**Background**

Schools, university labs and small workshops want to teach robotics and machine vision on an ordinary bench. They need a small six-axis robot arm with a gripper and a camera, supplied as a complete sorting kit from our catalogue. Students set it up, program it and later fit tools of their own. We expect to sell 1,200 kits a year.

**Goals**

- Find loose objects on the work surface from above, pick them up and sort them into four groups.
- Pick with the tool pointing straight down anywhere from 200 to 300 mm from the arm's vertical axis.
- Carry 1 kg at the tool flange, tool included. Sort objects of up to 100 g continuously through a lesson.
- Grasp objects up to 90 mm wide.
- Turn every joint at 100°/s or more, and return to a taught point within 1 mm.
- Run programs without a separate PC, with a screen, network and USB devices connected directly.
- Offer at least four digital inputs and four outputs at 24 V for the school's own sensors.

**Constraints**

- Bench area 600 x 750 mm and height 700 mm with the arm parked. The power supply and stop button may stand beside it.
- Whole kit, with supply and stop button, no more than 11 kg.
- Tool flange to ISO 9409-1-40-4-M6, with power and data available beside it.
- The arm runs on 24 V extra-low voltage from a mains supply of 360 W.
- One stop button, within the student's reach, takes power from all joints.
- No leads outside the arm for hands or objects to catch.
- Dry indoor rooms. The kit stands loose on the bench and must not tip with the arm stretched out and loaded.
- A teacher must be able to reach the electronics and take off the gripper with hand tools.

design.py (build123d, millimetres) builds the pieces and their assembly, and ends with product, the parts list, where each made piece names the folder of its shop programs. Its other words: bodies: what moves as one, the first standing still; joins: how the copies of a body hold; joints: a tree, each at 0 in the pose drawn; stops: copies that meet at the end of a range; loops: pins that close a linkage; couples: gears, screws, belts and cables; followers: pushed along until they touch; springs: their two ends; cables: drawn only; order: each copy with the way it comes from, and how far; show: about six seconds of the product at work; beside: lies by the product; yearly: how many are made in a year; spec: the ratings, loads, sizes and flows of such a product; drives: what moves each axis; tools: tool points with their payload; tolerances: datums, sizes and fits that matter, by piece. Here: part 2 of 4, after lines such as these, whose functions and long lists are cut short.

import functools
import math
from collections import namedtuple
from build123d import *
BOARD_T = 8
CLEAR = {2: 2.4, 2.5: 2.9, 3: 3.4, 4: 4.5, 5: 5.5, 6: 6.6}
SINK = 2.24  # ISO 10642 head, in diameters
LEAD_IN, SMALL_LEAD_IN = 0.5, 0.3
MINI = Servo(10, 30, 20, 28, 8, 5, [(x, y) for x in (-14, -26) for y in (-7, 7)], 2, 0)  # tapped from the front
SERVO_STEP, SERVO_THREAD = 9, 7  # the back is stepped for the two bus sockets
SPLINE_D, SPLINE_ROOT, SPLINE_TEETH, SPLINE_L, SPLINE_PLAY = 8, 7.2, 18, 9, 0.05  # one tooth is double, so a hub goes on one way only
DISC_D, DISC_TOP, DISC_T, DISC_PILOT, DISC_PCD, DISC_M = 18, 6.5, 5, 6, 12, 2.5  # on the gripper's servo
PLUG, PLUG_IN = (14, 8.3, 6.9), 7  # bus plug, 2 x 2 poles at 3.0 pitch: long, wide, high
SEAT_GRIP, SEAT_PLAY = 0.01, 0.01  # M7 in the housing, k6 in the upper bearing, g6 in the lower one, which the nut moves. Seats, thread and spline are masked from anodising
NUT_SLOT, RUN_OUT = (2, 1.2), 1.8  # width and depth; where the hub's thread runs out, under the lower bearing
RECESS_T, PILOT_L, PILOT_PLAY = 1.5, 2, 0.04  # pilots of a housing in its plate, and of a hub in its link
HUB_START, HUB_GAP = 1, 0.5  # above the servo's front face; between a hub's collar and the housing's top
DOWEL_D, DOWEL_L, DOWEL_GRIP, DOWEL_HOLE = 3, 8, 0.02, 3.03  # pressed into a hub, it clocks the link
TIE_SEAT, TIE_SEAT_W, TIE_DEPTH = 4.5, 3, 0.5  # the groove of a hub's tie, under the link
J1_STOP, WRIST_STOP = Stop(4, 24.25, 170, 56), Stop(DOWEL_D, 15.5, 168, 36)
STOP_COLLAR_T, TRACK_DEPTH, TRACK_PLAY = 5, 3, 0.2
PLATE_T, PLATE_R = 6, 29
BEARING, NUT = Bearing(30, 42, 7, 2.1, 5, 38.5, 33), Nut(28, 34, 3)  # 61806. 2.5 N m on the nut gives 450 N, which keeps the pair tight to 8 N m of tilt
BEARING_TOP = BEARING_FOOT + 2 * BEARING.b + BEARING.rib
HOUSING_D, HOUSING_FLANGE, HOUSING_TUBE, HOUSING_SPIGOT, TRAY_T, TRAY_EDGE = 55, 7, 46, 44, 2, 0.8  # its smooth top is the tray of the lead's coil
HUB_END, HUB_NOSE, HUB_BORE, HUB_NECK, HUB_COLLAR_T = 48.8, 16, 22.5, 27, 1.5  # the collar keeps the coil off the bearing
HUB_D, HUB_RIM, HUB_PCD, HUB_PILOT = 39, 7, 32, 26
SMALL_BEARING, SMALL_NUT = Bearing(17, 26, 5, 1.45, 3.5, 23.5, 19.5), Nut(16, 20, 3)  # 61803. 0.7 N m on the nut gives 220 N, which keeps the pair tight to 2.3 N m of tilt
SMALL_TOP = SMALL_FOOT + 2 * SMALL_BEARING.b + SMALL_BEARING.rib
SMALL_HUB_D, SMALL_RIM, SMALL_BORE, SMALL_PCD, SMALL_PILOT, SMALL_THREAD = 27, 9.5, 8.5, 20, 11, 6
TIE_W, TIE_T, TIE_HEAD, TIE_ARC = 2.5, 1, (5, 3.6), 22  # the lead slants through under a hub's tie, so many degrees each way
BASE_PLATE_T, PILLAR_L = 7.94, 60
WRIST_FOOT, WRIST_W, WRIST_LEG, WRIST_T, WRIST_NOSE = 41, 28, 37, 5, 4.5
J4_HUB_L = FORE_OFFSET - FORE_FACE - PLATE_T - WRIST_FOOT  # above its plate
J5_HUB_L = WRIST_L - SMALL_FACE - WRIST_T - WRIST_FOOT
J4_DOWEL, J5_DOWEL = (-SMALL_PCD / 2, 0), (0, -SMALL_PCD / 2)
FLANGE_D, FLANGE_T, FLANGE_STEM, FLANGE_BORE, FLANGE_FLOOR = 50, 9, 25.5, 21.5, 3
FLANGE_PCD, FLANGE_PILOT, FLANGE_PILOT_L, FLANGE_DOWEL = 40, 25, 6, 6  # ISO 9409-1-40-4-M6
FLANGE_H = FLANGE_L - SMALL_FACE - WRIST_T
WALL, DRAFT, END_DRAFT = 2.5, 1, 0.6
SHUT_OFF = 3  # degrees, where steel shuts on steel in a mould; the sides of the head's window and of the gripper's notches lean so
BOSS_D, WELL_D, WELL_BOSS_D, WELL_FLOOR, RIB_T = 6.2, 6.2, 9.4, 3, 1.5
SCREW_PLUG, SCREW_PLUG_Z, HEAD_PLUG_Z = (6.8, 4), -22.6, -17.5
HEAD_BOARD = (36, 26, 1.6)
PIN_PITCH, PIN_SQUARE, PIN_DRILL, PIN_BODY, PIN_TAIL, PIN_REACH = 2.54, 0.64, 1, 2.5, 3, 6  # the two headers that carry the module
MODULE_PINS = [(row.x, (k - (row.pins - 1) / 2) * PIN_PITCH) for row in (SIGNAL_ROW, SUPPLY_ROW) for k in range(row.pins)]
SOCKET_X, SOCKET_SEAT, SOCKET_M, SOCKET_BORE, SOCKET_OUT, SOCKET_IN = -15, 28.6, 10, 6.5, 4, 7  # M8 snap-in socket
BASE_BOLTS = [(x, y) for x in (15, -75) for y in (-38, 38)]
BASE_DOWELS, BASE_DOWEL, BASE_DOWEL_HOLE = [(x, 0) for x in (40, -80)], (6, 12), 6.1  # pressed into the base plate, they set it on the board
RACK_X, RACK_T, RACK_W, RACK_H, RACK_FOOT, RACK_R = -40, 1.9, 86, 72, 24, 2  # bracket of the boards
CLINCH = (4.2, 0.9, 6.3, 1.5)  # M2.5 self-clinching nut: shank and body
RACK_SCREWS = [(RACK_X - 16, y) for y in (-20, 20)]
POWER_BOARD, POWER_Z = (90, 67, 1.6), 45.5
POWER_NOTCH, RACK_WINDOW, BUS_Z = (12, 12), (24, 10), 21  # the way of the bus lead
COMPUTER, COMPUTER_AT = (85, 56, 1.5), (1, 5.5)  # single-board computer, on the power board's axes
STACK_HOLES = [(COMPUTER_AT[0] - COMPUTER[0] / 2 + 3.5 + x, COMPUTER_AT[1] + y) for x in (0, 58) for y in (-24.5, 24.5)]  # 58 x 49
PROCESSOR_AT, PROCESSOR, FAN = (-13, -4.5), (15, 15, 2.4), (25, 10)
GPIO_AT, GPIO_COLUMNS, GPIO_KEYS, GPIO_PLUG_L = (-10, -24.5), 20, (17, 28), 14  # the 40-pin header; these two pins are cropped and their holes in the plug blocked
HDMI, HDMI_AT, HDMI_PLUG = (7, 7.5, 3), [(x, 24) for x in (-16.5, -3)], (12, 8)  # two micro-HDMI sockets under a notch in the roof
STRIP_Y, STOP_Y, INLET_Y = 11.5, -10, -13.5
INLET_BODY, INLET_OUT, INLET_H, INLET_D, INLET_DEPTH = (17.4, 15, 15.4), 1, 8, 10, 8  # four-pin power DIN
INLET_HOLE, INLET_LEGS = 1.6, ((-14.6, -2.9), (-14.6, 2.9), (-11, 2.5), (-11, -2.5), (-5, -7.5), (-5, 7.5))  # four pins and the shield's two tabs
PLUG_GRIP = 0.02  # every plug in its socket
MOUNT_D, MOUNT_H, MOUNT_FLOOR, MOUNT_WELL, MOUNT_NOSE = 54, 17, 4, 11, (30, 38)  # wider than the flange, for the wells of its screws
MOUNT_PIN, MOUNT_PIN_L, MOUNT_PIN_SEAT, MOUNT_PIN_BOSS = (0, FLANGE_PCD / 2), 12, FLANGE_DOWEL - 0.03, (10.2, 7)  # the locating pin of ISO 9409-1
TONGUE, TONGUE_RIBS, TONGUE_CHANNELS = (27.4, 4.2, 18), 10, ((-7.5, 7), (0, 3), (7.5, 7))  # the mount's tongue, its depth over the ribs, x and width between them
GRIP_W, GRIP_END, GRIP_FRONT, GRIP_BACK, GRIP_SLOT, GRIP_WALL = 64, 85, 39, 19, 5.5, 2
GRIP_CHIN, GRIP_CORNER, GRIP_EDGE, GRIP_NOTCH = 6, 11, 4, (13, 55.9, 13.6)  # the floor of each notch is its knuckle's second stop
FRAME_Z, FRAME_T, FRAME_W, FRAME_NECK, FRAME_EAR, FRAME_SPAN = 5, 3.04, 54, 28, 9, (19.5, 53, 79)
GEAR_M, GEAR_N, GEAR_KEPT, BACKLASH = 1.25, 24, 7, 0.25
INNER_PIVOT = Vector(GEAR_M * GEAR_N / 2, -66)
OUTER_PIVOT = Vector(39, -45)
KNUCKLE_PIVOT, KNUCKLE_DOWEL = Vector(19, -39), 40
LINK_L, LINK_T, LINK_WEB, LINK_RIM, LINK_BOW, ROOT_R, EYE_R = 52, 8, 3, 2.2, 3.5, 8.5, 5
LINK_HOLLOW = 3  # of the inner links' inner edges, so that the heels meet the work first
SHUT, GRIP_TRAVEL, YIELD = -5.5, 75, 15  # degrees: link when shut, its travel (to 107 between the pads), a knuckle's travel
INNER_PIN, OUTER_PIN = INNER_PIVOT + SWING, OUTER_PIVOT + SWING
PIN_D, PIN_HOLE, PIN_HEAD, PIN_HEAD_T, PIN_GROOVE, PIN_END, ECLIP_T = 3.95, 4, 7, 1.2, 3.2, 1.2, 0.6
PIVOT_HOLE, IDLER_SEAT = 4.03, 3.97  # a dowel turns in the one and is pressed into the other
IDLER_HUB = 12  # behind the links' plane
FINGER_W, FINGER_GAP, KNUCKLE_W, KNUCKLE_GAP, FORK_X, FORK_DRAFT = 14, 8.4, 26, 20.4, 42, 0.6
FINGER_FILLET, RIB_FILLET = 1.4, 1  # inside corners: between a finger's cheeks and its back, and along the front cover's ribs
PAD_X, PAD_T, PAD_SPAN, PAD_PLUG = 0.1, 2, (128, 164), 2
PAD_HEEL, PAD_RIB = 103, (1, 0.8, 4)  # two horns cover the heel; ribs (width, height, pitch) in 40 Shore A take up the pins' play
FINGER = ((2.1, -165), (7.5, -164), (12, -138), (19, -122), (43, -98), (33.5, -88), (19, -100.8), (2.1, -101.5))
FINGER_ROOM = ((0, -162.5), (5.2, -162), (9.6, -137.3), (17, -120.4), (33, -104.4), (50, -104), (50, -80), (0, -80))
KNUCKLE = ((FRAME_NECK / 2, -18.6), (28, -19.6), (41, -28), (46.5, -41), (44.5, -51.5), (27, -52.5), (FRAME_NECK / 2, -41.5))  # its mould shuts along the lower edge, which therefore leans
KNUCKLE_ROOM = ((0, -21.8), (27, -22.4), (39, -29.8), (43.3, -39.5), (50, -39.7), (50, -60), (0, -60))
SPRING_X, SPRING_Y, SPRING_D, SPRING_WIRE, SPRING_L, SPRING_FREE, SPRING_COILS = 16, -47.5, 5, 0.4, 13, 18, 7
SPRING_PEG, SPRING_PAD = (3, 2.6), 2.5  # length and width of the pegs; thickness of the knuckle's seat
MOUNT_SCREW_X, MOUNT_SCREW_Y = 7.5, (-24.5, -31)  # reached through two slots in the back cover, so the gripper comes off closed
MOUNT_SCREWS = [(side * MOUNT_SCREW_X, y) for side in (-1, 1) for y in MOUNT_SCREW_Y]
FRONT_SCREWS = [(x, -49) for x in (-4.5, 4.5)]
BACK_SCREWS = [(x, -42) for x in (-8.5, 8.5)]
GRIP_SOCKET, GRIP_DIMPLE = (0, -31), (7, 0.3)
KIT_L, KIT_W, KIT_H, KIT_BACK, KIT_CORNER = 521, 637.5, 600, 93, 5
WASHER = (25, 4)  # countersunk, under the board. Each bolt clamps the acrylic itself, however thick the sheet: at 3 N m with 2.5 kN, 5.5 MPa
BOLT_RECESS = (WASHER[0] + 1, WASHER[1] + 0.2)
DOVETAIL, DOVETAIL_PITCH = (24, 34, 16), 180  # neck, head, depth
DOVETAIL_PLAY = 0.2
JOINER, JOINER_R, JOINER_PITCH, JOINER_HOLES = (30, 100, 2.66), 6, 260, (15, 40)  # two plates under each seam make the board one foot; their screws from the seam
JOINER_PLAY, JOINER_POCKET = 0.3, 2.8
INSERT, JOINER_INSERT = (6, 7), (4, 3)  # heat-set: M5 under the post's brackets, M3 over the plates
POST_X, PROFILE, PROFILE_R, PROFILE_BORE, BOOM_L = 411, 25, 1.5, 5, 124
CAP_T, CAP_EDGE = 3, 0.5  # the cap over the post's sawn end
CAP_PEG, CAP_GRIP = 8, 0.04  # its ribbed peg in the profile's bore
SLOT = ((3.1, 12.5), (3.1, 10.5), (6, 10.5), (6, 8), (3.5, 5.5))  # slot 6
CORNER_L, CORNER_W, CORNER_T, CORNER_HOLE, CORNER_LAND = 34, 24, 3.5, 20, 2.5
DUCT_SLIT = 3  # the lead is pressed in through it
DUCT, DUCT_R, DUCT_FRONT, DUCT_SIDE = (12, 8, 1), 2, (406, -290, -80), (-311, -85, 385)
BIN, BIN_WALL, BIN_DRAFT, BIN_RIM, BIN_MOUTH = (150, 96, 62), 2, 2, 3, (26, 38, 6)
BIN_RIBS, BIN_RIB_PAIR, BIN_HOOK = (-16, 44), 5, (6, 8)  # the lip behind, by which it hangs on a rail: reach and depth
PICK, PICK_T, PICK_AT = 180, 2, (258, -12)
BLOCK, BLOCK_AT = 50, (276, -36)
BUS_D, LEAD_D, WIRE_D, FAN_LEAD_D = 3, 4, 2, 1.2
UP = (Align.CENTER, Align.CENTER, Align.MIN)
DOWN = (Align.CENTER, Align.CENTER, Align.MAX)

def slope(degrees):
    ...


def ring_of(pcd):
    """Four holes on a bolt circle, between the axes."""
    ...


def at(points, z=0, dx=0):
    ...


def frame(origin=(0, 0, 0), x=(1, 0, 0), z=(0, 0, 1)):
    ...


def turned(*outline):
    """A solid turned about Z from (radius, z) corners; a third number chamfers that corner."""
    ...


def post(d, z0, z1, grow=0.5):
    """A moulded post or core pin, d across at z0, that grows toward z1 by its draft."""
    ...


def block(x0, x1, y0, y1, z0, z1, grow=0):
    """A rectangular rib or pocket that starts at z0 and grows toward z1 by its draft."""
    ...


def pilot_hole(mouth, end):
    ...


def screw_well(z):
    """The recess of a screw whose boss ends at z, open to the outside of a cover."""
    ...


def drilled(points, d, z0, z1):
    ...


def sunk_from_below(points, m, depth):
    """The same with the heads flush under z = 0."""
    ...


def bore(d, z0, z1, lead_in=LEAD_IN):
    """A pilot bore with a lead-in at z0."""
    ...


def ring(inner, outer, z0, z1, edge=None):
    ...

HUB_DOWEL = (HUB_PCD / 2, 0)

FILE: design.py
def spline_corners(more=0):
    """The serration's tips and roots in turn; the root on +X is left out."""
    corners = [Vector(((SPLINE_D if k % 2 else SPLINE_ROOT) + more) / 2, 0).rotate(Axis.Z, 180 * k / SPLINE_TEETH) for k in range(1, 2 * SPLINE_TEETH)]
    return [(p.X, p.Y) for p in corners]


def spline_socket(z0, z1):
    """A hub's broached hole, with its lead-in at z0."""
    with BuildPart() as socket:
        with BuildSketch(Plane.XY.offset(z0)):
            Polygon(*spline_corners(), align=None)
        extrude(amount=z1 - z0)
        add(turned((0, z0), (SPLINE_D / 2 + 0.3, z0), (0, z0 + SPLINE_D / 2 + 0.3)))
    return socket.part


def tie_seat(d, end):
    """The groove in a hub's rim: its diameter, and its two sides."""
    return d - 2 * TIE_DEPTH, end - TIE_SEAT - TIE_SEAT_W / 2, end - TIE_SEAT + TIE_SEAT_W / 2


def hub_top(d, pilot, end):
    return [(d / 2, end, 0.3), ((pilot - PILOT_PLAY) / 2, end), ((pilot - PILOT_PLAY) / 2, end + PILOT_L, LEAD_IN)]


def journal(b, nut, start, top):
    """A hub's outside from its thread's start up: the nut's thread, the seats of both bearings, and the shoulder."""
    low, high, foot = (b.d - SEAT_PLAY) / 2, (b.d + SEAT_GRIP) / 2, top - 2 * b.b - b.rib
    return [(nut.m / 2, start, 0.7), (nut.m / 2, foot + RUN_OUT), (low, foot + RUN_OUT, 0.25), (low, foot + b.b), (high, top - b.b), (high, top), (b.shoulder / 2, top), (b.shoulder / 2, top + HUB_GAP)]


HUB_THREAD, COLLAR_FOOT = PLATE_T - RECESS_T + HUB_GAP, BEARING_TOP + HUB_GAP
HUB_SHAFT = [(HUB_NOSE / 2, HUB_START, 0.3), (HUB_NOSE / 2, HUB_THREAD), *journal(BEARING, NUT, HUB_THREAD, BEARING_TOP)]
DOWEL_SEAT = DOWEL_D - DOWEL_GRIP


def large_hub(collar, thick):
    """The lead's coil lies round its neck, between collar and rim."""
    neck = [(collar / 2, COLLAR_FOOT, 0.3), (collar / 2, COLLAR_FOOT + thick, TRAY_EDGE), (HUB_NECK / 2, COLLAR_FOOT + thick), (HUB_NECK / 2, HUB_END - HUB_RIM), (HUB_D / 2, HUB_END - HUB_RIM, TRAY_EDGE)]
    seat, *sides = tie_seat(HUB_D, HUB_END)
    with BuildPart() as hub:
        add(turned((0, HUB_START), *HUB_SHAFT, *neck, *hub_top(HUB_D, HUB_PILOT, HUB_END), (HUB_BORE / 2, HUB_END + PILOT_L), (HUB_BORE / 2, SPLINE_L), (0, SPLINE_L)))
        add([ring(seat, 2 * HUB_D, *sides), spline_socket(HUB_START, SPLINE_L)], mode=Mode.SUBTRACT)
        add(drilled(ring_of(HUB_PCD), 3, HUB_END, HUB_END - HUB_RIM) + drilled([HUB_DOWEL], DOWEL_SEAT, HUB_END, HUB_END - HUB_RIM), mode=Mode.SUBTRACT)
    return hub.part


def make_hub():
    return large_hub(HUB_D, HUB_COLLAR_T)


def make_j1_hub():
    with BuildPart() as hub:
        add(large_hub(J1_STOP.collar, STOP_COLLAR_T))
        add(drilled([(J1_STOP.r, 0)], J1_STOP.d - DOWEL_GRIP, COLLAR_FOOT, COLLAR_FOOT + STOP_COLLAR_T), mode=Mode.SUBTRACT)
    return hub.part


SMALL_COLLAR_FOOT = SMALL_TOP + HUB_GAP
J5_NECK = (SMALL_BEARING.shoulder, SMALL_COLLAR_FOOT + STOP_COLLAR_T, J5_HUB_L - SMALL_RIM)  # its diameter, and its two ends


def small_shaft(thick):
    """A small joint's shaft, from its end in a plate so thick up to its shoulder."""
    return journal(SMALL_BEARING, SMALL_NUT, HUB_START - thick, SMALL_TOP)


def small_hub(thick, end, rim, dowel_at, neck=()):
    seat, *sides = tie_seat(rim, end)
    with BuildPart() as hub:
        add(turned((0, HUB_START - thick), *small_shaft(thick), (WRIST_STOP.collar / 2, SMALL_COLLAR_FOOT, 0.3), *neck, *hub_top(rim, SMALL_PILOT, end), (SMALL_BORE / 2, end + PILOT_L), (SMALL_BORE / 2, SPLINE_L - thick), (0, SPLINE_L - thick)))
        add([ring(seat, 2 * rim, *sides), spline_socket(HUB_START - thick, SPLINE_L - thick)], mode=Mode.SUBTRACT)
        add(drilled(ring_of(SMALL_PCD), 3, end, end - SMALL_THREAD - 1.5) + drilled([dowel_at], DOWEL_SEAT, end, end - SMALL_THREAD), mode=Mode.SUBTRACT)
        add(drilled([(WRIST_STOP.r, 0)], DOWEL_SEAT, SMALL_COLLAR_FOOT, SMALL_COLLAR_FOOT + SMALL_THREAD), mode=Mode.SUBTRACT)
    return hub.part


def make_j4_hub():
    """Collar and rim are one; the lead's coil lies round the housing."""
    return small_hub(PLATE_T, J4_HUB_L, WRIST_STOP.collar, J4_DOWEL)


def make_j5_hub():
    d, low, high = J5_NECK
    return small_hub(WRIST_T, J5_HUB_L, SMALL_HUB_D, J5_DOWEL, [(WRIST_STOP.collar / 2, low, LEAD_IN), (d / 2, low), (d / 2, high), (SMALL_HUB_D / 2, high, LEAD_IN)])


FLANGE_OUTSIDE = [*small_shaft(WRIST_T), (WRIST_STOP.collar / 2, SMALL_COLLAR_FOOT, 0.3), (WRIST_STOP.collar / 2, SMALL_COLLAR_FOOT + STOP_COLLAR_T, LEAD_IN), (FLANGE_STEM / 2, SMALL_COLLAR_FOOT + STOP_COLLAR_T), (FLANGE_STEM / 2, FLANGE_H - FLANGE_T), (FLANGE_D / 2, FLANGE_H - FLANGE_T, 0.5), (FLANGE_D / 2, FLANGE_H, 0.5)]
FLANGE_INSIDE = [(FLANGE_PILOT / 2, FLANGE_H, LEAD_IN), (FLANGE_PILOT / 2, FLANGE_H - FLANGE_PILOT_L), (FLANGE_BORE / 2, FLANGE_H - FLANGE_PILOT_L)]
FLANGE_PIN, FLANGE_PIN_HOLE = (FLANGE_PCD / 2, 0), FLANGE_DOWEL + 0.01  # 6 H7; the gripper's pin is an h8 one, which slides in


def make_tool_flange():
    floor, spline_end = SMALL_COLLAR_FOOT + FLANGE_FLOOR, SPLINE_L - WRIST_T
    with BuildPart() as flange:
        add(turned((0, HUB_START - WRIST_T), *FLANGE_OUTSIDE, *FLANGE_INSIDE, (FLANGE_BORE / 2, floor), (SMALL_BORE / 2, floor), (SMALL_BORE / 2, spline_end), (0, spline_end)))
        add(spline_socket(HUB_START - WRIST_T, spline_end), mode=Mode.SUBTRACT)
        add(drilled(ring_of(FLANGE_PCD), 6, FLANGE_H, FLANGE_H - FLANGE_T), mode=Mode.SUBTRACT)
        add(drilled([(WRIST_STOP.r, 0)], DOWEL_SEAT, SMALL_COLLAR_FOOT, SMALL_COLLAR_FOOT + STOP_COLLAR_T), mode=Mode.SUBTRACT)
        with Locations(FLANGE_PIN):
            add(bore(FLANGE_PIN_HOLE, FLANGE_H, FLANGE_H - FLANGE_T), mode=Mode.SUBTRACT)
    return flange.part


RACK_HOLES = [(-x, POWER_Z + y) for x, y in STACK_HOLES]  # y and z


def make_board_bracket():
    """Bent sheet: the upright stands at x = RACK_X, the foot points to the back."""
    x, z = RACK_X, BASE_PLATE_T
    with BuildPart() as bracket:
        with BuildSketch(Plane.XZ) as section:
            Polygon((x - RACK_FOOT, z), (x, z), (x, z + RACK_H), (x - RACK_T, z + RACK_H), (x - RACK_T, z + RACK_T), (x - RACK_FOOT, z + RACK_T), align=None)
            fillet(section.vertices().sort_by_distance((x, z, 0))[0], RACK_R + RACK_T)
            fillet(section.vertices().sort_by_distance((x - RACK_T, z + RACK_T, 0))[0], RACK_R)
        extrude(amount=RACK_W / 2, both=True)
        add(drilled(RACK_SCREWS, CLEAR[3], z, z + RACK_T), mode=Mode.SUBTRACT)
        with BuildSketch(Plane.YZ.offset(x)):
            with Locations(*RACK_HOLES):
                Circle(CLINCH[0] / 2)
            with Locations((0, BUS_Z)):
                SlotOverall(*RACK_WINDOW)
        extrude(amount=-RACK_T, mode=Mode.SUBTRACT)
    return bracket.part


def make_power_board():
    with BuildPart() as board:
        with BuildSketch():
            Rectangle(*POWER_BOARD[:2])
            with Locations(*STACK_HOLES):
                Circle(2.7 / 2, mode=Mode.SUBTRACT)
            with Locations((0, -POWER_BOARD[1] / 2)):
                SlotOverall(2 * POWER_NOTCH[1], POWER_NOTCH[0], rotation=90, mode=Mode.SUBTRACT)
            with Locations((POWER_BOARD[0] / 2 + INLET_OUT, INLET_Y)):
                with Locations(*INLET_LEGS):
                    Circle(INLET_HOLE / 2, mode=Mode.SUBTRACT)
        extrude(amount=POWER_BOARD[2])
    return board.part


def make_head_board():
    with BuildPart() as board:
        with BuildSketch():
            Rectangle(*HEAD_BOARD[:2])
            with Locations(*MODULE_PINS):
                Circle(PIN_DRILL / 2, mode=Mode.SUBTRACT)
        extrude(amount=HEAD_BOARD[2])
    return board.part


# ================================================================ Gripper

MOUNT = frame(z=(0, -1, 0))  # the mount's Z points away from the flange


def mount_nose(inset, z0, z1):
    """The nose that lies on the front cover, or the pocket in it."""
    wide, reach = MOUNT_NOSE
    with BuildPart() as nose:
        for z in (z0, z1):
            k, back = z / MOUNT_H, 9 if inset else FLANGE_PCD / 2 + 1
            with BuildSketch(Plane((0, back, z))):
                Rectangle(wide * (0.7 + 0.3 * k) - 2 * inset, MOUNT_D / 2 - 3 + k * (reach - MOUNT_D / 2 + 3) - inset * 1.3 - back, align=(Align.CENTER, Align.MIN))
        loft(ruled=True)
    return nose.part


def mount_pockets():
    """What the half on the gripper's side cores out: the screws' recesses and the nose."""
    with BuildPart() as pockets:
        add(mount_nose(WALL, 3, MOUNT_H + 1))
        add(post(FLANGE_PILOT + 0.6, 0, MOUNT_H + 1, -0.6), mode=Mode.SUBTRACT)
        with Locations(MOUNT_PIN):
            add(post(*MOUNT_PIN_BOSS, 0, 0.6), mode=Mode.SUBTRACT)
        with Locations(*ring_of(FLANGE_PCD)):
            add(post(MOUNT_WELL + 2 * WALL + 0.4, 0, MOUNT_H + 1, -0.6), mode=Mode.SUBTRACT)
            add(post(MOUNT_WELL, MOUNT_FLOOR, MOUNT_H + 1, 0.6))
    return list(pockets.solids())


def make_gripper_mount(hole=CLEAR[3]):
    wide, thick, long = TONGUE
    pilot = FLANGE_PILOT / 2 - 0.05
    with BuildPart() as mount:
        add(post(MOUNT_D - 0.4, 0, MOUNT_H, DRAFT))
        add(mount_nose(0, 0, MOUNT_H))
        add(turned((0, 0), (pilot, 0), (pilot, -PILOT_L, LEAD_IN), (0, -PILOT_L)))
        with BuildPart(mode=Mode.PRIVATE) as room:
            add(post(MOUNT_D - 2 * WALL - 1, MOUNT_H - 3, 0, DRAFT))
            with Locations(*ring_of(FLANGE_PCD)):
                add(post(MOUNT_WELL + 2 * WALL + 0.4, 0, MOUNT_H, DRAFT), mode=Mode.SUBTRACT)
            side = ring_of(FLANGE_PCD)[-1][0]
            add([post(2 * pilot + 0.2, 0, MOUNT_H, DRAFT), block(-side, side, side / 2, MOUNT_D, 0, MOUNT_H)], mode=Mode.SUBTRACT)
            add(post(2 * pilot - 2 * WALL, MOUNT_H - 3, -PILOT_L, DRAFT))
            add(block(-1, 1, -pilot, pilot, -PILOT_L, MOUNT_H, 0.6), mode=Mode.SUBTRACT)  # a web under the tongue
        add(room.part, mode=Mode.SUBTRACT)
        add(mount_pockets() + [post(CLEAR[6], MOUNT_FLOOR, 0, DRAFT).moved(place) for place in at(ring_of(FLANGE_PCD))], mode=Mode.SUBTRACT)
        narrow = long * slope(0.6)
        add(block(narrow - wide / 2, wide / 2 - narrow, FRAME_Z - TONGUE_RIBS + narrow, FRAME_Z - narrow + 0.05, MOUNT_H + long, MOUNT_H, 0.6))
        add([block(x - w / 2, x + w / 2, -TONGUE_RIBS, FRAME_Z - thick, MOUNT_H, MOUNT_H + long, 0.6) for x, w in TONGUE_CHANNELS], mode=Mode.SUBTRACT)
        with Locations(MOUNT_PIN):  # cored, then reamed
            add(post(MOUNT_PIN_SEAT, MOUNT_PIN_BOSS[1], 0, 0) if hole else post(MOUNT_PIN_SEAT - 0.5, MOUNT_PIN_BOSS[1], 0, DRAFT), mode=Mode.SUBTRACT)
        if hole:
            with Locations(MOUNT.inverse()):
                add(drilled(MOUNT_SCREWS, hole, FRAME_Z - thick - 1, FRAME_Z + 1), mode=Mode.SUBTRACT)
    return mount.part


def cover_body(way, inset):
    """The front (1) or back (-1) cover as a block; the front one's chin falls back."""
    top, height = -MOUNT_H - 0.2, (GRIP_FRONT if way > 0 else GRIP_BACK) - inset
    with BuildPart() as body:
        for z in (GRIP_SLOT - bool(inset), height):
            lean = (z - GRIP_SLOT) * slope(DRAFT) + inset
            chin = GRIP_CHIN * (z - GRIP_SLOT) / (GRIP_FRONT - GRIP_SLOT)
            with BuildSketch(Plane((0, top - lean, way * z))):
                RectangleRounded(GRIP_W - 2 * lean, GRIP_END + top - 2 * lean - chin, GRIP_CORNER - inset, align=(Align.CENTER, Align.MAX))
        loft(ruled=True)
        fillet(body.edges().group_by(Axis.Z)[-(way > 0)], GRIP_EDGE - inset)
    return body.part


def knuckle_notches(way):
    x, y, z = GRIP_NOTCH
    return [block(side * x, side * GRIP_W, -y, 0, way * z, 0, SHUT_OFF) for side in (-1, 1)]


def both(point):
    return [(-point.X, point.Y), (point.X, point.Y)]


def make_gripper_front_cover():
    floor = GRIP_FRONT - GRIP_WALL
    with BuildPart() as cover:
        add(cover_body(1, 0))
        with BuildPart(mode=Mode.PRIVATE) as room:
            add(cover_body(1, GRIP_WALL))
            plain, braces, rib_top = room.part, [], GRIP_NOTCH[2] + 0.5
            for x, y in both(KNUCKLE_PIVOT):  # each dowel's boss, ribbed to the side wall and the top wall
                braces += [block(*span, rib_top, GRIP_FRONT, 0.6) for span in ((x, math.copysign(GRIP_W, x), y - 0.6, y + 0.6), (x - 0.6, x + 0.6, y, 0))]
                braces.append(post(BOSS_D + 1, GRIP_NOTCH[2] - 0.1, GRIP_FRONT, 0.6).moved(Pos(x, y)))
            add(plain - braces, mode=Mode.REPLACE)
            fillet([e for e in new_edges(plain, *braces, combined=room.part) if e.center().Z > rib_top + RIB_FILLET], RIB_FILLET)
            with Locations(*FRONT_SCREWS):
                add(post(BOSS_D, FRAME_Z + FRAME_T, GRIP_FRONT, 0.6), mode=Mode.SUBTRACT)
        add(room.part, mode=Mode.SUBTRACT)
        add(knuckle_notches(1) + drilled([GRIP_SOCKET], SOCKET_M + 0.2, floor, GRIP_FRONT), mode=Mode.SUBTRACT)
        add(drilled(both(INNER_PIVOT)[1:], GRIP_DIMPLE[0], GRIP_FRONT - GRIP_DIMPLE[1], GRIP_FRONT), mode=Mode.SUBTRACT)
        with Locations(*FRONT_SCREWS):
            add(pilot_hole(FRAME_Z + FRAME_T, floor - 4), mode=Mode.SUBTRACT)
        with Locations(*both(KNUCKLE_PIVOT)):
            seat = GRIP_WALL + 1 - GRIP_BACK + KNUCKLE_DOWEL
            add([post(PIN_HOLE + 0.05, seat, FRAME_Z, 0.5), post(3, floor - 1, seat, 0.6), bore(PIN_HOLE + 0.2, GRIP_NOTCH[2] - 0.1, GRIP_NOTCH[2] + 0.5)], mode=Mode.SUBTRACT)
    return cover.part


def back_wells():
    return [screw_well(0).moved(place) for place in at(BACK_SCREWS, FRAME_Z)]


def make_gripper_back_cover():
    floor = GRIP_WALL - GRIP_BACK
    with BuildPart() as cover:
        add(cover_body(-1, 0))
        add(cover_body(-1, GRIP_WALL), mode=Mode.SUBTRACT)
        add(knuckle_notches(-1), mode=Mode.SUBTRACT)
        with Locations(*BACK_SCREWS):
            add(post(WELL_BOSS_D, FRAME_Z, floor - GRIP_WALL / 2, 0.6))
        add(back_wells(), mode=Mode.SUBTRACT)
        for points, z in ((both(KNUCKLE_PIVOT), -GRIP_NOTCH[2]), (both(INNER_PIVOT)[:1], -IDLER_HUB - 0.3)):
            with Locations(*points):  # the dowels' bosses, with a lead-in
                add(post(BOSS_D + 1.4, z, floor - GRIP_WALL / 2, 0.6))
                add(turned((0, z), (PIN_HOLE / 2 + 0.9, z), (PIN_HOLE / 2 + 0.06, z - 0.8), (PIN_HOLE / 2 + 0.03, floor), (0, floor)), mode=Mode.SUBTRACT)
        with BuildSketch(Plane.XY.offset(floor)):
            with Locations(*[(side * MOUNT_SCREW_X, sum(MOUNT_SCREW_Y) / 2) for side in (-1, 1)]):
                SlotCenterToCenter(MOUNT_SCREW_Y[0] - MOUNT_SCREW_Y[1], WELL_D, rotation=90)
        extrude(amount=-GRIP_WALL, mode=Mode.SUBTRACT)
    return cover.part


MINI_SERVO = Pos(INNER_PIVOT) * frame((0, 0, FRAME_Z + FRAME_T), z=(0, 0, -1))
MINI_SCREWS = [(INNER_PIVOT.X + x, INNER_PIVOT.Y + y) for x, y in MINI.mounts]


def gripper_frame_outline():
    top, step, end = FRAME_SPAN
    with BuildSketch() as outline:
        with Locations((0, -top)):
            Rectangle(FRAME_NECK, end - top, align=(Align.CENTER, Align.MAX))
        with Locations((0, KNUCKLE_PIVOT.Y)):
            SlotCenterToCenter(2 * KNUCKLE_PIVOT.X, FRAME_EAR)
            Rectangle(2 * SPRING_X, end + KNUCKLE_PIVOT.Y, align=(Align.CENTER, Align.MAX))
        with Locations((0, -step)):
            RectangleRounded(FRAME_W, end - step, 5, align=(Align.CENTER, Align.MAX))
        with Locations((0, SPRING_Y)):  # pegs of the springs
            Rectangle(2 * (SPRING_X + SPRING_PEG[0]), SPRING_PEG[1])
    return outline.sketch


def make_gripper_frame():
    with BuildPart() as plate:
        extrude(gripper_frame_outline(), FRAME_T)
        idler, driven = both(INNER_PIVOT)
        for points, d in (([driven], DISC_D + 1), ([idler], IDLER_SEAT), (both(KNUCKLE_PIVOT), PIVOT_HOLE), (MOUNT_SCREWS + BACK_SCREWS, 3), (FRONT_SCREWS, CLEAR[3])):
            add(drilled(points, d, 0, FRAME_T), mode=Mode.SUBTRACT)
        add(sunk_from_below(MINI_SCREWS, MINI.mount_m, FRAME_T), mode=Mode.SUBTRACT)
    return plate.part


def bar(r0, r1, hand):
    """An inner link's outline: round about its pivot, round about its pin LINK_L below, and hollow toward the other hand."""
    lean = (r0 - r1) / LINK_L
    side = math.sqrt(1 - lean * lean)
    upper, lower = (r0 * side, -r0 * lean), (r1 * side, -LINK_L - r1 * lean)
    with BuildSketch() as outline:
        with BuildLine():
            ThreePointArc((-upper[0], upper[1]), (0, r0), upper)
            ThreePointArc((-lower[0], lower[1]), (0, -LINK_L - r1), lower)
            Line(*[(hand * x, y) for x, y in (upper, lower)])
            SagittaArc(*[(-hand * x, y) for x, y in (upper, lower)], hand * LINK_HOLLOW)
        make_face()
    return outline.sketch


def bowed_bar(r, bow):
    """The same with equal ends, and its +X side bowed out."""
    centre = ((LINK_L / 2) ** 2 - bow**2) / (2 * bow)
    x, y, _ = Vector(centre, LINK_L / 2).normalized() * r
    with BuildSketch() as outline:
        with BuildLine():
            ThreePointArc((-r, 0), (0, r), (x, y))
            ThreePointArc((x, y), (r + bow, -LINK_L / 2), (x, -LINK_L - y))
            ThreePointArc((x, -LINK_L - y), (0, -LINK_L - r), (-r, -LINK_L))
            Line((-r, -LINK_L), (-r, 0))
        make_face()
    return outline.sketch


def gear_tooth():
    """One involute tooth of 20 degrees, along +X."""
    pitch = GEAR_M * GEAR_N / 2
    base = pitch * math.cos(math.radians(20))
    involute = lambda r: math.tan(math.acos(base / r)) - math.acos(base / r)
    half = lambda r: (math.pi * GEAR_M - BACKLASH) / 4 / pitch + involute(pitch) - involute(max(r, base))
    flank = [(r * math.cos(half(r)), r * math.sin(half(r))) for r in (pitch - 1.6 * GEAR_M, base, pitch, pitch + GEAR_M)]
    with BuildSketch() as tooth:
        with BuildLine():
            for points in (flank, [(x, -y) for x, y in flank]):
                Line(points[:2])
                ThreePointArc(points[1:])
            for x, y in (flank[0], flank[-1]):
                Line((x, y), (x, -y))
        make_face()
    return tooth.sketch


def link_pockets(outline, start):
    """The two pockets that leave a link its web and rims."""
    with BuildPart() as pockets:
        for way in (1, -1):
            with BuildSketch(Plane.XY.offset(way * LINK_WEB / 2)):
                add(outline)
                with Locations((0, -start)):
                    Rectangle(LINK_L, LINK_L - EYE_R - start, align=(Align.CENTER, Align.MAX), mode=Mode.INTERSECT)
                fillet(vertices(), 1.5)
            extrude(amount=LINK_T, dir=(0, 0, way))
    return pockets.part


def inner_link(side, hole):
    """Side 1 is bolted to the servo's disc; side -1 meshes with it, half a tooth on."""
    root, step, room = GEAR_M * (GEAR_N / 2 - 1.25), 360 / GEAR_N, DISC_D / 2 + 1.3
    first = 90 + side * (90 - SHUT) + step / 4 - side * (GEAR_KEPT - 2) * step
    with BuildPart() as link:
        extrude(bar(ROOT_R, EYE_R + 0.5, side), LINK_T / 2, taper=DRAFT)
        mirror(about=Plane.XY)
        with BuildSketch():
            Circle(root)
            with PolarLocations(0, GEAR_KEPT, first, side * step * GEAR_KEPT):
                add(gear_tooth())
        extrude(amount=LINK_T / 2, both=True)
        with Locations((0, -LINK_L)):
            add([post(2 * EYE_R - 1.4, way * (FINGER_GAP / 2 + 0.1), 0, DRAFT) for way in (1, -1)])
        add(link_pockets(bar(ROOT_R - LINK_RIM, EYE_R + 0.5 - LINK_RIM, side), root + 0.5), mode=Mode.SUBTRACT)
        for way in (1, -1):
            add(post(2 * room, way * LINK_WEB / 2, way * LINK_T, DRAFT), mode=Mode.SUBTRACT)
        if side > 0:
            add(drilled(ring_of(DISC_PCD), CLEAR[DISC_M], -LINK_T, LINK_T) + drilled([(0, 0)], DISC_PILOT + 0.1, -LINK_T, LINK_T), mode=Mode.SUBTRACT)
        else:
            add([post(2 * PIN_HOLE, z, 0, DRAFT) for z in (FRAME_Z - 0.2, -IDLER_HUB)])
        if hole:
            add(drilled([(0, -LINK_L)], hole, -LINK_T, LINK_T) + drilled([(0, 0)] * (side < 0), PIVOT_HOLE, -IDLER_HUB, LINK_T), mode=Mode.SUBTRACT)
    return link.part


def make_driven_link(hole=PIN_HOLE):
    return inner_link(1, hole)


def make_idler_link(hole=PIN_HOLE):
    return inner_link(-1, hole)

def make_outer_link(hole=PIN_HOLE):
    with BuildPart() as link:
        extrude(bowed_bar(EYE_R, LINK_BOW), LINK_T / 2, taper=DRAFT)
        mirror(about=Plane.XY)
        add([post(2 * EYE_R - 1.4, way * (KNUCKLE_GAP / 2 - 0.2), 0, DRAFT) for way in (1, -1)])
        add(link_pockets(bowed_bar(EYE_R - LINK_RIM, LINK_BOW), EYE_R + 1), mode=Mode.SUBTRACT)
        if hole:
            add(drilled([(0, 0), (0, -LINK_L)], hole, -KNUCKLE_W, KNUCKLE_W), mode=Mode.SUBTRACT)
    return link.part


def fork_side(corners, rounds):
    with BuildSketch() as side:
        Polygon(*corners[::-1], align=None)
        for k, r in rounds.items():
            fillet(side.vertices().sort_by_distance((*corners[k], 0))[0], r)
    return side.sketch


def fork_wedge(side, wide):
    """A side view given its width, which is true at FORK_X and grows toward the gripper's middle by the draft."""
    with BuildPart() as wedge:
        extrude(side, KNUCKLE_W, both=True)
        with BuildSketch(Plane.XZ):
            Polygon(*[(x, way * (wide / 2 + (FORK_X - x) * slope(FORK_DRAFT))) for x, way in ((-1, -1), (GRIP_W, -1), (GRIP_W, 1), (-1, 1))], align=None)
        extrude(amount=4 * LINK_L, mode=Mode.INTERSECT)
    return wedge.part


FINGER_ROUNDS = {1: 3, 2: 40, 3: 25, 4: 5.5, 5: 5.5, 6: 8, 7: 1.5}
FINGER_ROOM_ROUNDS = {1: 1.5, 2: 40, 3: 25, 4: 3}
KNUCKLE_ROUNDS = {1: 16, 2: 16, 3: 16, 4: 5, 5: 3, 6: 5}


def finger_room():
    """The room between a finger's cheeks, rounded where they meet its back."""
    with BuildPart() as room:
        add(fork_wedge(fork_side(FINGER_ROOM, FINGER_ROOM_ROUNDS), FINGER_GAP))
        faces = room.faces().sort_by(Axis.Z)
        fillet([e for cheek in (faces[0], faces[-1]) for e in cheek.edges() if e.center().X > PAD_X], FINGER_FILLET)
    return room.part


def knuckle_room():
    return fork_wedge(fork_side(KNUCKLE_ROOM, {1: 13.5, 2: 13.5}), KNUCKLE_GAP)


def make_finger(hole=PIN_HOLE):
    with BuildPart() as finger:
        add(fork_wedge(fork_side(FINGER, FINGER_ROUNDS), FINGER_W))
        add(finger_room(), mode=Mode.SUBTRACT)
        if hole:
            add(drilled([(p.X, p.Y) for p in (INNER_PIN, OUTER_PIN)], hole, -FINGER_W, FINGER_W), mode=Mode.SUBTRACT)
    return finger.part


SPRING_Z = FRAME_Z + FRAME_T / 2
SPRING_SEATS = [frame((SPRING_X + SPRING_L, SPRING_Y, side * SPRING_Z), x=(0, side, 0), z=(1, 0, 0)) for side in (1, -1)]  # one on each cheek, whichever side the knuckle is on


def spring_seats():
    """A pad with a peg, on each cheek."""
    with BuildPart() as seats:
        with Locations(*SPRING_SEATS):
            add([post(SPRING_D - 2 * SPRING_WIRE - 0.8, -SPRING_PEG[0], 0, 2), block(-SPRING_D / 2, SPRING_D / 2, 0.2 - SPRING_D / 2, SPRING_D, 0, SPRING_PAD)])
    return list(seats.solids())


def behind_seats():
    """The room behind the springs' seats, which opens outward: by the draft toward the cheek, and by more on its free sides."""
    cheek = KNUCKLE_GAP / 2 + (FORK_X - SPRING_X - SPRING_L) * slope(FORK_DRAFT) - SPRING_Z
    with BuildPart() as room:
        add(block(-SPRING_D / 2, SPRING_D / 2, 0.2 - SPRING_D / 2, SPRING_D, SPRING_PAD, GRIP_W / 2, SHUT_OFF))
        add(block(-SPRING_D, SPRING_D, -SPRING_D, cheek, SPRING_PAD, GRIP_W / 2, FORK_DRAFT), mode=Mode.INTERSECT)
    return [room.part.moved(seat) for seat in SPRING_SEATS]


def make_knuckle(hole=PIN_HOLE):
    with BuildPart() as knuckle:
        add(fork_wedge(fork_side(KNUCKLE, KNUCKLE_ROUNDS), KNUCKLE_W))
        add(knuckle_room(), mode=Mode.SUBTRACT)
        add(spring_seats())
        add(behind_seats(), mode=Mode.SUBTRACT)
        if hole:
            for p, d in ((KNUCKLE_PIVOT, PIVOT_HOLE), (OUTER_PIVOT, hole)):
                add(drilled([(p.X, p.Y)], d, -KNUCKLE_W, KNUCKLE_W), mode=Mode.SUBTRACT)
    return knuckle.part


def make_finger_pad():
    """Its face lies on z = 0, its plug is glued into the finger."""
    (start, end), (rib, high, pitch) = PAD_SPAN, PAD_RIB
    with BuildPart() as pad:
        with BuildSketch():
            with Locations((0, -PAD_HEEL)):
                RectangleRounded(FINGER_W, end - PAD_HEEL, 1, align=(Align.CENTER, Align.MAX))
                RectangleRounded(FINGER_GAP + 0.6, 2 * (start - PAD_HEEL), 2, mode=Mode.SUBTRACT)
        extrude(amount=PAD_T)
        with BuildSketch():
            with Locations((0, -(PAD_HEEL + end) / 2)):
                with GridLocations(0, pitch, 1, (end - PAD_HEEL) // pitch):
                    Rectangle(2 * FINGER_W, pitch - rib)
        extrude(amount=high, mode=Mode.SUBTRACT)
        add(block(-FINGER_GAP / 2 - 0.3, FINGER_GAP / 2 + 0.3, 3 - end, -start - 2, PAD_T, PAD_T + PAD_PLUG))
    return pad.part


FINGER_GRIP, KNUCKLE_GRIP = FINGER_W + 1, KNUCKLE_W + 0.4


def pin_outline(grip):
    """A pivot pin: head up from z = 0, groove for a DIN 6799 3.2 clip."""
    r, end = PIN_D / 2, -grip - ECLIP_T - 0.1
    return [(0, PIN_HEAD_T), (PIN_HEAD / 2, PIN_HEAD_T, 0.4), (PIN_HEAD / 2, 0), (r, 0), (r, -grip), (PIN_GROOVE / 2, -grip), (PIN_GROOVE / 2, end), (r, end), (r, end - PIN_END, 0.4), (0, end - PIN_END)]


def make_finger_pin():
    return turned(*pin_outline(FINGER_GRIP))


def make_knuckle_pin():
    return turned(*pin_outline(KNUCKLE_GRIP))


def make_knuckle_spring():
    return turned((SPRING_D / 2 - SPRING_WIRE, 0), (SPRING_D / 2, 0), (SPRING_D / 2, SPRING_L), (SPRING_D / 2 - SPRING_WIRE, SPRING_L))


# ================================================================ Kit

PANEL_X, PANEL_Y = KIT_L / 2 - KIT_BACK, KIT_W / 6
SIDE_PANELS = [Pos(), Pos(2 * PANEL_X, 0) * Rot(0, 0, 180)]
JOINER_X = [PANEL_X + side * JOINER_PITCH / 2 for side in (-1, 1)]
JOINERS = [(x, side * PANEL_Y) for side in (1, -1) for x in JOINER_X]
JOINER_ROW = [side * y for side in (-1, 1) for y in JOINER_HOLES]
JOINER_SCREWS = [(x, y + dy) for x, y in JOINERS for dy in JOINER_ROW]
MIDDLE_INSERTS, SIDE_INSERTS = [(x, y) for x, y in JOINER_SCREWS if abs(y) < PANEL_Y], [(x, y) for x, y in JOINER_SCREWS if y > PANEL_Y]
INSERT_FLOOR = JOINER_POCKET + JOINER_INSERT[1] + 1
POST_SIDES = [Pos(POST_X, 0, BOARD_T) * Rot(0, 0, turn) * Pos(PROFILE / 2, 0, 0) for turn in (90, 180, 270)]  # each bracket's corner
POST_SCREWS = [((side * Pos(CORNER_HOLE, 0, 0)).position.X, (side * Pos(CORNER_HOLE, 0, 0)).position.Y) for side in POST_SIDES]


def dovetails(play=0):
    neck, head, deep = DOVETAIL[0] / 2 + play, DOVETAIL[1] / 2 + 1.5 * play, DOVETAIL[2] + play
    with BuildSketch() as tails:
        with Locations(*[(PANEL_X + k * DOVETAIL_PITCH, PANEL_Y) for k in (-1, 0, 1)]):
            Polygon((-neck, 0), (neck, 0), (head, deep), (-head, deep), align=None)
        fillet(tails.vertices().group_by(Axis.Y)[-1], 2)
    return tails.sketch


def middle_outline():
    with BuildSketch() as outline:
        with Locations((PANEL_X, 0)):
            Rectangle(KIT_L, 2 * PANEL_Y)
        add(dovetails())
        mirror(about=Plane.XZ)
    return outline.sketch


def side_outline():
    with BuildSketch() as outline:
        with Locations((PANEL_X, 2 * PANEL_Y)):
            Rectangle(KIT_L, 2 * PANEL_Y)
        fillet(outline.vertices().group_by(Axis.Y)[-1], KIT_CORNER)
        add(dovetails(DOVETAIL_PLAY), mode=Mode.SUBTRACT)
    return outline.sketch


def joiner_seats(inserts):
    """The plates' pockets in the underside of the board, and the holes of these inserts."""
    with BuildPart() as pockets:
        with BuildSketch():
            with Locations(*JOINERS):
                RectangleRounded(JOINER[0] + 2 * JOINER_PLAY, JOINER[1] + 2 * JOINER_PLAY, JOINER_R + JOINER_PLAY)
        extrude(amount=JOINER_POCKET)
    return [pockets.part, *drilled(inserts, JOINER_INSERT[0], JOINER_POCKET, INSERT_FLOOR)]


def make_middle_panel():
    with BuildPart() as panel:
        extrude(middle_outline(), BOARD_T, dir=(0, 0, 1))
        add(drilled(BASE_BOLTS, BOLT_RECESS[0], 0, BOLT_RECESS[1]) + drilled(BASE_BOLTS, CLEAR[6], 0, BOARD_T), mode=Mode.SUBTRACT)
        add(drilled(BASE_DOWELS, BASE_DOWEL_HOLE, 0, BOARD_T) + drilled(POST_SCREWS, INSERT[0], 0, BOARD_T), mode=Mode.SUBTRACT)
        add(joiner_seats(MIDDLE_INSERTS), mode=Mode.SUBTRACT)
    return panel.part


def make_side_panel():
    with BuildPart() as panel:
        extrude(side_outline(), BOARD_T, dir=(0, 0, 1))
        add(joiner_seats(SIDE_INSERTS), mode=Mode.SUBTRACT)
    return panel.part


def joiner_outline():
    with BuildSketch() as outline:
        RectangleRounded(*JOINER[:2], JOINER_R)
    return outline.sketch


def make_joining_plate():
    with BuildPart() as plate:
        extrude(joiner_outline(), JOINER[2])
        add(sunk_from_below([(0, y) for y in JOINER_ROW], 3, JOINER[2]), mode=Mode.SUBTRACT)
    return plate.part


def profile_section():
    with BuildSketch() as section:
        RectangleRounded(PROFILE, PROFILE, PROFILE_R)
        with PolarLocations(0, 4):
            Polygon(*SLOT[::-1], *[(-x, y) for x, y in SLOT], align=None, mode=Mode.SUBTRACT)
        Circle(PROFILE_BORE / 2, mode=Mode.SUBTRACT)
        with GridLocations(PROFILE - 6.5, PROFILE - 6.5, 2, 2):
            Circle(1.6, mode=Mode.SUBTRACT)
    return section.sketch


def make_post():
    with BuildPart() as length:
        extrude(profile_section(), KIT_H - BOARD_T - CAP_T)
    return length.part


def make_boom():
    with BuildPart() as length:
        extrude(profile_section(), BOOM_L)
    return length.part


CORNER_TOP = CORNER_L * math.sqrt(0.5) + CORNER_LAND
CORNER = Rot(0, 45, 0)  # the bracket is drawn as it lies in its die, corner down
CORNER_SEATS = [Pos(CORNER_HOLE, 0, CORNER_T), frame((CORNER_T, 0, CORNER_HOLE), x=(0, 0, 1), z=(1, 0, 0))]  # under its two screws


def corner_wedge(corners, wide, draft):
    with BuildPart() as wedge:
        with BuildSketch(Plane.XZ):
            Polygon(*corners, *[(-x, z) for x, z in corners[::-1]], align=None)
        extrude(amount=wide, both=True)
        add(block(-2 * CORNER_L, 2 * CORNER_L, -wide / 2, wide / 2, CORNER_TOP, 0, -draft), mode=Mode.INTERSECT)
    return wedge.part


def corner_room():
    apex = CORNER_T * math.sqrt(2)
    with BuildPart() as room:
        add(corner_wedge([(1.5, apex + 1.5), (CORNER_TOP - apex, CORNER_TOP)], CORNER_W - 5, 2.5))
        fillet(room.edges().filter_by(lambda e: e.center().Z < CORNER_TOP - 1), 1)
    return room.part


def make_corner_bracket(hole=CLEAR[5]):
    reach = CORNER_TOP - CORNER_LAND
    with BuildPart() as bracket:
        add(corner_wedge([(1.5, 1.5), (reach, reach), (reach + CORNER_LAND * slope(1.5), CORNER_TOP)], CORNER_W, 1.5))
        add(corner_room(), mode=Mode.SUBTRACT)
        if hole:
            with Locations(*[CORNER.inverse() * seat for seat in CORNER_SEATS]):
                add(post(hole, 0.5, -2 * CORNER_T, 0), mode=Mode.SUBTRACT)
    return bracket.part


def bin_body(inset, top):
    """A tub whose front wall, toward -X, leans out."""
    long, wide, high = BIN
    with BuildPart() as body:
        for z in (inset, top):
            lean = (high - z) * slope(BIN_DRAFT) + inset
            back, front = long / 2 - BIN_HOOK[0] - lean, -long / 2 + BIN_MOUTH[2] * (1 - z / BIN_MOUTH[1]) + inset * 1.1
            with BuildSketch(Plane(((back + front) / 2, 0, z))):
                RectangleRounded(back - front, wide - 2 * lean, 4 - inset)
        loft(ruled=True)
    return body.part


def bin_mouth():
    """All that lies above the bin's edge, which falls toward its front."""
    long, wide, high = BIN
    with BuildPart() as air:
        with BuildSketch(Plane.XZ):
            Polygon((-long, BIN_MOUTH[1]), (3 - long / 2, BIN_MOUTH[1]), (BIN_MOUTH[0] - long / 2, high), (long, high), (long, 3 * high), (-long, 3 * high), align=None)
        extrude(amount=wide, both=True)
    return air.part


def make_bin():
    long, wide, high = BIN
    with BuildPart() as tub:
        add(bin_body(0, high))
        add(block(BIN_MOUTH[0] - long / 2, long / 2, -wide / 2 - BIN_RIM, wide / 2 + BIN_RIM, high, high - 3, -BIN_DRAFT))
        add(block(long / 2 - BIN_WALL, long / 2 - 0.1, -wide / 2, wide / 2, high - 2, high - BIN_HOOK[1], -BIN_DRAFT))
        for x in [middle + side * BIN_RIB_PAIR / 2 for middle in BIN_RIBS for side in (-1, 1)]:
            add(block(x - 1, x + 1, -wide / 2 - BIN_RIM + 0.5, wide / 2 + BIN_RIM - 0.5, high - 2, 0, -0.5))
        add([bin_body(BIN_WALL, high + 1), bin_mouth()], mode=Mode.SUBTRACT)
    return tub.part


def pick_outline():
    with BuildSketch() as outline:
        RectangleRounded(PICK, PICK, 2)
    return outline.sketch


def make_picking_plate():
    with BuildPart() as plate:
        extrude(pick_outline(), PICK_T)
    return plate.part


def make_block():
    with BuildPart() as cube:
        Box(BLOCK, BLOCK, BLOCK, align=UP)
    return cube.part


def duct_section():
    wide, high, wall = DUCT
    with BuildSketch() as section:
        for inset, mode in ((0, Mode.ADD), (wall, Mode.SUBTRACT)):
            RectangleRounded(wide - 2 * inset, high - 2 * inset, DUCT_R - inset, mode=mode)
        Rectangle(DUCT_SLIT, high, align=(Align.CENTER, Align.MIN), mode=Mode.SUBTRACT)
    return section.sketch


def make_front_duct():
    with BuildPart() as duct:
        extrude(duct_section(), DUCT_FRONT[2] - DUCT_FRONT[1])
    return duct.part


def make_side_duct():
    with BuildPart() as duct:
        extrude(duct_section(), DUCT_SIDE[2] - DUCT_SIDE[1])
    return duct.part


# ================================================================ Bought parts


def servo_case(s):
    with BuildPart() as case:
        with BuildSketch():
            with Locations(((s.nose - s.tail) / 2, 0)):
                RectangleRounded(s.nose + s.tail, s.width, 3)
        extrude(amount=-s.depth)
        add(block(-s.step, -s.tail, -s.width, s.width, -s.depth, SERVO_STEP - s.depth), mode=Mode.SUBTRACT)
        for place in plug_seats(s):
            add(make_bus_plug(PLUG_GRIP).moved(place), mode=Mode.SUBTRACT)
        add(drilled([(0, 0)], (SPLINE_D if s.seat else DISC_PILOT) + 0.1, 0, -s.depth / 3), mode=Mode.SUBTRACT)
        if s.seat:
            add(drilled(s.mounts, CLEAR[s.mount_m], 0, -s.seat) + drilled(s.mounts, 2 * s.mount_m + 0.1, -s.seat, -s.depth), mode=Mode.SUBTRACT)
        else:
            add(drilled(s.mounts, s.mount_m, 0, -SERVO_THREAD), mode=Mode.SUBTRACT)
    return case.part


def servo_output(s):
    """The shaft with its serrated end."""
    with BuildPart() as output:
        with BuildSketch():
            Polygon(*spline_corners(-SPLINE_PLAY), align=None)
        extrude(amount=SPLINE_L)
        add(post(SPLINE_D - 0.02, -s.depth / 3, 0, 0))
    return output.part


def make_gripper_servo_output():
    """The shaft with its disc; the boss in the middle centres the link."""
    shaft, gap = DISC_PILOT / 2 - 0.01, DISC_TOP - DISC_T
    with BuildPart() as output:
        add(turned((0, -MINI.depth / 3), (shaft, -MINI.depth / 3), (shaft, gap), (DISC_D / 2, gap), (DISC_D / 2, DISC_TOP, 0.3), (shaft, DISC_TOP), (shaft, DISC_TOP + PILOT_L, 0.4), (0, DISC_TOP + PILOT_L)))
        add(drilled(ring_of(DISC_PCD), DISC_M, gap, DISC_TOP), mode=Mode.SUBTRACT)
    return output.part


def plug_seats(s):
    """The two bus sockets in the step of a servo's back: in, and out."""
    return [Pos(-s.step, y, SERVO_STEP / 2 - s.depth) for y in (-s.plug_y, s.plug_y)]


@functools.cache
def make_bus_plug(less=0):
    long, wide, high = PLUG[0], PLUG[1] - less, PLUG[2] - less
    with BuildPart() as plug:
        add(block(PLUG_IN - long, PLUG_IN, -wide / 2, wide / 2, -high / 2, high / 2))
        add(block(PLUG_IN - long, PLUG_IN, 1, 2.5, 0, high / 2 + 0.6))  # latch, which is its key too
    return plug.part


def ball_track(b, play):
    """What the balls sweep, so much larger."""
    ball = (b.od - b.d) / 2 - 1.2 * b.ring
    with BuildPart() as track:
        with Locations((0, 0, b.b / 2)):
            Torus((b.od + b.d) / 4, ball / 2 + play)
    return track.part


def inner_ring(b):
    with BuildPart() as race:
        add(ring(b.d, b.d + 2 * b.ring, 0, b.b, 0.2))
        add(ball_track(b, 0.01), mode=Mode.SUBTRACT)
    return race.part


def outer_ring(b):
    with BuildPart() as race:
        add(ring(b.od - 2 * b.ring, b.od, 0, b.b, 0.2))
        add([ring(b.d + 2 * b.ring + 0.1, b.od - b.ring, 0.3, b.b - 0.3), ball_track(b, 0)])
    return race.part


def ring_nut(n):
    """It bears on z = 0; its slots take a peg spanner."""
    wide, deep = NUT_SLOT
    with BuildPart() as nut:
        add(turned((n.m / 2, 0, 0.2), (n.od / 2, 0), (n.od / 2, n.t, 0.3), (n.m / 2, n.t, 0.2)))
        with Locations((0, 0, n.t)):
            with PolarLocations((n.m + n.od) / 4, 4):
                Box(n.od - n.m, wide, deep, align=DOWN, mode=Mode.SUBTRACT)
    return nut.part


def make_e_clip():
    with BuildPart() as clip:
        with BuildSketch():
            Circle(PIN_HEAD / 2)
            Circle(PIN_GROOVE / 2, mode=Mode.SUBTRACT)
            Rectangle(PIN_HEAD, 0.85 * PIN_GROOVE, align=(Align.MIN, Align.CENTER), mode=Mode.SUBTRACT)
        extrude(amount=ECLIP_T)
    return clip.part


@functools.cache
def screw(name):
    """A standard screw by its name, such as "ISO4762 M3x10" or "TAPPING 2.9x13"."""
    kind, size = name.split()
    d, long = map(float, size.lstrip("M").split("x"))
    r, tip, cap = d / 2, (d / 2, -long, d / 8), {2.5: 4.5, 3: 5.5, 4: 7, 6: 10}.get(d, 2 * d) / 2
    head = {
        "ISO4762": [(r, 0), (cap, 0), (cap, d, d / 10), (0, d)],
        "ISO7380": [(r, 0), (0.95 * d, 0), (0.95 * d, 0.1 * d), (0.75 * d, 0.35 * d), (0.4 * d, 0.55 * d), (0, 0.55 * d)],
        "ISO10642": [(r, r - SINK * r), (SINK * r, 0), (0, 0)],
    }.get(kind, [(r, 0), (0.95 * d, 0), (0.95 * d, 0.4 * d), (0.6 * d, 0.8 * d), (0, 0.8 * d)])
    top = head[-1][1]
    with BuildPart() as part:
        add(turned((0, -long), *([(0.1 * d, -long), (r, 0.8 * d - long)] if kind == "TAPPING" else [tip]), *head))
        with BuildSketch(Plane.XY.offset(top)):
            if kind in ("ISO7045", "TAPPING"):
                Rectangle(d, d / 5)
                Rectangle(d / 5, d)
            else:
                RegularPolygon(d * (0.41 if kind == "ISO4762" else 0.31), 6, major_radius=False)
        extrude(amount=-0.4 * d, mode=Mode.SUBTRACT)
    return part.part


def make_base_washer():
    d, thick = WASHER
    with BuildPart() as washer:
        Cylinder(d / 2, thick, align=UP)
        add(sunk_from_below([(0, 0)], 6, thick), mode=Mode.SUBTRACT)
    return washer.part


def dowel(d, long):
    return turned((0, 0), (d / 2, 0, d / 10), (d / 2, long, d / 10), (0, long))


def standoff(m, long, stud):
    with BuildPart() as part:
        with BuildSketch():
            RegularPolygon({2.5: 5, 3: 5.5, 4: 7}[m] / 2, 6, major_radius=False)
        extrude(amount=long)
        add(turned((0, 0), (m / 2, 0), (m / 2, -stud, 0.3), (0, -stud)))
        add(post(m, long, long - standoff_depth(m, long), 0), mode=Mode.SUBTRACT)
    return part.part


def standoff_depth(m, long):
    return min(2.4 * m, long - 1)


def make_slot_nut():
    """Hammer nut, turned across its slot, which runs along X; its shoulders lie on z = 0."""
    with BuildPart() as nut:
        Box(6, 10, 3, align=DOWN)
        Box(6, 5.9, 1.5, align=UP)
        Cylinder(2.5, 10, mode=Mode.SUBTRACT)
    return nut.part


def make_post_cap():
    peg = (PROFILE_BORE + CAP_GRIP) / 2
    with BuildPart() as cap:
        with BuildSketch():
            RectangleRounded(PROFILE, PROFILE, PROFILE_R)
        extrude(amount=CAP_T)
        fillet(cap.edges().group_by(Axis.Z)[-1], CAP_EDGE)
        add(turned((0, 0), (peg, 0), (peg, -CAP_PEG, LEAD_IN), (0, -CAP_PEG)))
    return cap.part


def make_clinch_nut():
    shank, sunk, body, high = CLINCH
    return turned((1.25, -sunk), (shank / 2, -sunk), (shank / 2, 0), (body / 2, 0), (body / 2, high), (1.25, high))


def heat_set_insert(m, d, long):
    return ring(m, d, -long, 0)


def make_screw_plug():
    d, long = SCREW_PLUG
    return turned((0, 0), (d / 2, 0), (d / 2, long, LEAD_IN), (0, long))


def cable_tie(bundle):
    """Drawn tight round a bundle, with its head on the -Y side."""
    with BuildPart() as tie:
        with BuildSketch():
            add(bundle)
            offset(amount=TIE_T)
            with Locations((0, bundle.bounding_box().min.Y)):
                Rectangle(*TIE_HEAD, align=(Align.CENTER, Align.MAX))
            add(bundle, mode=Mode.SUBTRACT)
        extrude(amount=TIE_W / 2, both=True)
    return tie.part


def servo_tie(s, x):
    """Round a servo's case and the lead that lies on its side at x."""
    half = s.width / 2
    with BuildSketch() as bundle:
        Polygon((-s.tail, -half), (s.nose, -half), (s.nose, half), (s.nose - 4, half), (x, half + BUS_D + 0.2), (4 - s.tail, half), (-s.tail, half), align=None)
        fillet([v for v in bundle.vertices() if abs(v.X + (s.tail - s.nose) / 2) > (s.tail + s.nose) / 2 - 1 or v.Y > half + 1], 3)
    return cable_tie(bundle.sketch)


def hub_tie(d):
    """In the groove of a hub, and round the lead that lies on its +Y side."""
    r, over = d / 2 - TIE_DEPTH, d / 2 + BUS_D
    low, high = (Vector(0, size).rotate(Axis.Z, -turn) for size, turn in ((r, TIE_ARC + math.degrees(math.acos(r / over))), (over, TIE_ARC)))
    with BuildSketch() as bundle:
        with BuildLine():
            for p, middle in ((low, -r), (high, over)):
                ThreePointArc((-p.X, p.Y), (0, middle), p)
            for side in (-1, 1):
                Line((side * low.X, low.Y), (side * high.X, high.Y))
        make_face()
    return cable_tie(bundle.sketch)


def make_fan():
    side, high = FAN
    with BuildPart() as fan:
        with BuildSketch():
            RectangleRounded(side, side, 2)
        extrude(amount=high)
        with BuildSketch(Plane.XY.offset(high)):
            Circle(side / 2 - 1.2)
            Circle(side / 4, mode=Mode.SUBTRACT)
            with PolarLocations(side / 3, 7):
                Rectangle(side / 3, 0.8, rotation=25, mode=Mode.SUBTRACT)
        extrude(amount=-0.6 * high, mode=Mode.SUBTRACT)
    return fan.part


GPIO_PINS = [((k // 2 - (GPIO_COLUMNS - 1) / 2) * PIN_PITCH, (0.5 - k % 2) * PIN_PITCH) for k in range(2 * GPIO_COLUMNS) if k + 1 not in GPIO_KEYS]


def make_computer():
    """Its underside lies on z = 1.5 and its parts point to -Z."""
    long, wide, thick = COMPUTER
    with BuildPart() as board:
        with BuildSketch():
            RectangleRounded(long, wide, 3)
            with Locations(*[(x - COMPUTER_AT[0], y - COMPUTER_AT[1]) for x, y in STACK_HOLES]):
                Circle(2.7 / 2, mode=Mode.SUBTRACT)
        extrude(amount=thick)
        for x, y, size in ((*PROCESSOR_AT, PROCESSOR), (3, -4.5, (10, 15, 1.2)), (*GPIO_AT, (GPIO_COLUMNS * PIN_PITCH, 2 * PIN_PITCH, PIN_BODY)), (-31, 24, (9, 7.5, 3.2)), *[(x, y, HDMI) for x, y in HDMI_AT]):
            with Locations((x, y)):  # processor, memory, 40-pin header, USB-C and two HDMI sockets
                Box(*size, align=DOWN)
        with Locations(*[(x, y + 1, -HDMI[2] / 2) for x, y in HDMI_AT]):
            Box(5.9, HDMI[1] - 2, 2.3, mode=Mode.SUBTRACT)
        with Locations((*GPIO_AT, -PIN_BODY)):
            with Locations(*GPIO_PINS):
                Box(PIN_SQUARE, PIN_SQUARE, PIN_REACH, align=DOWN)
    return board.part
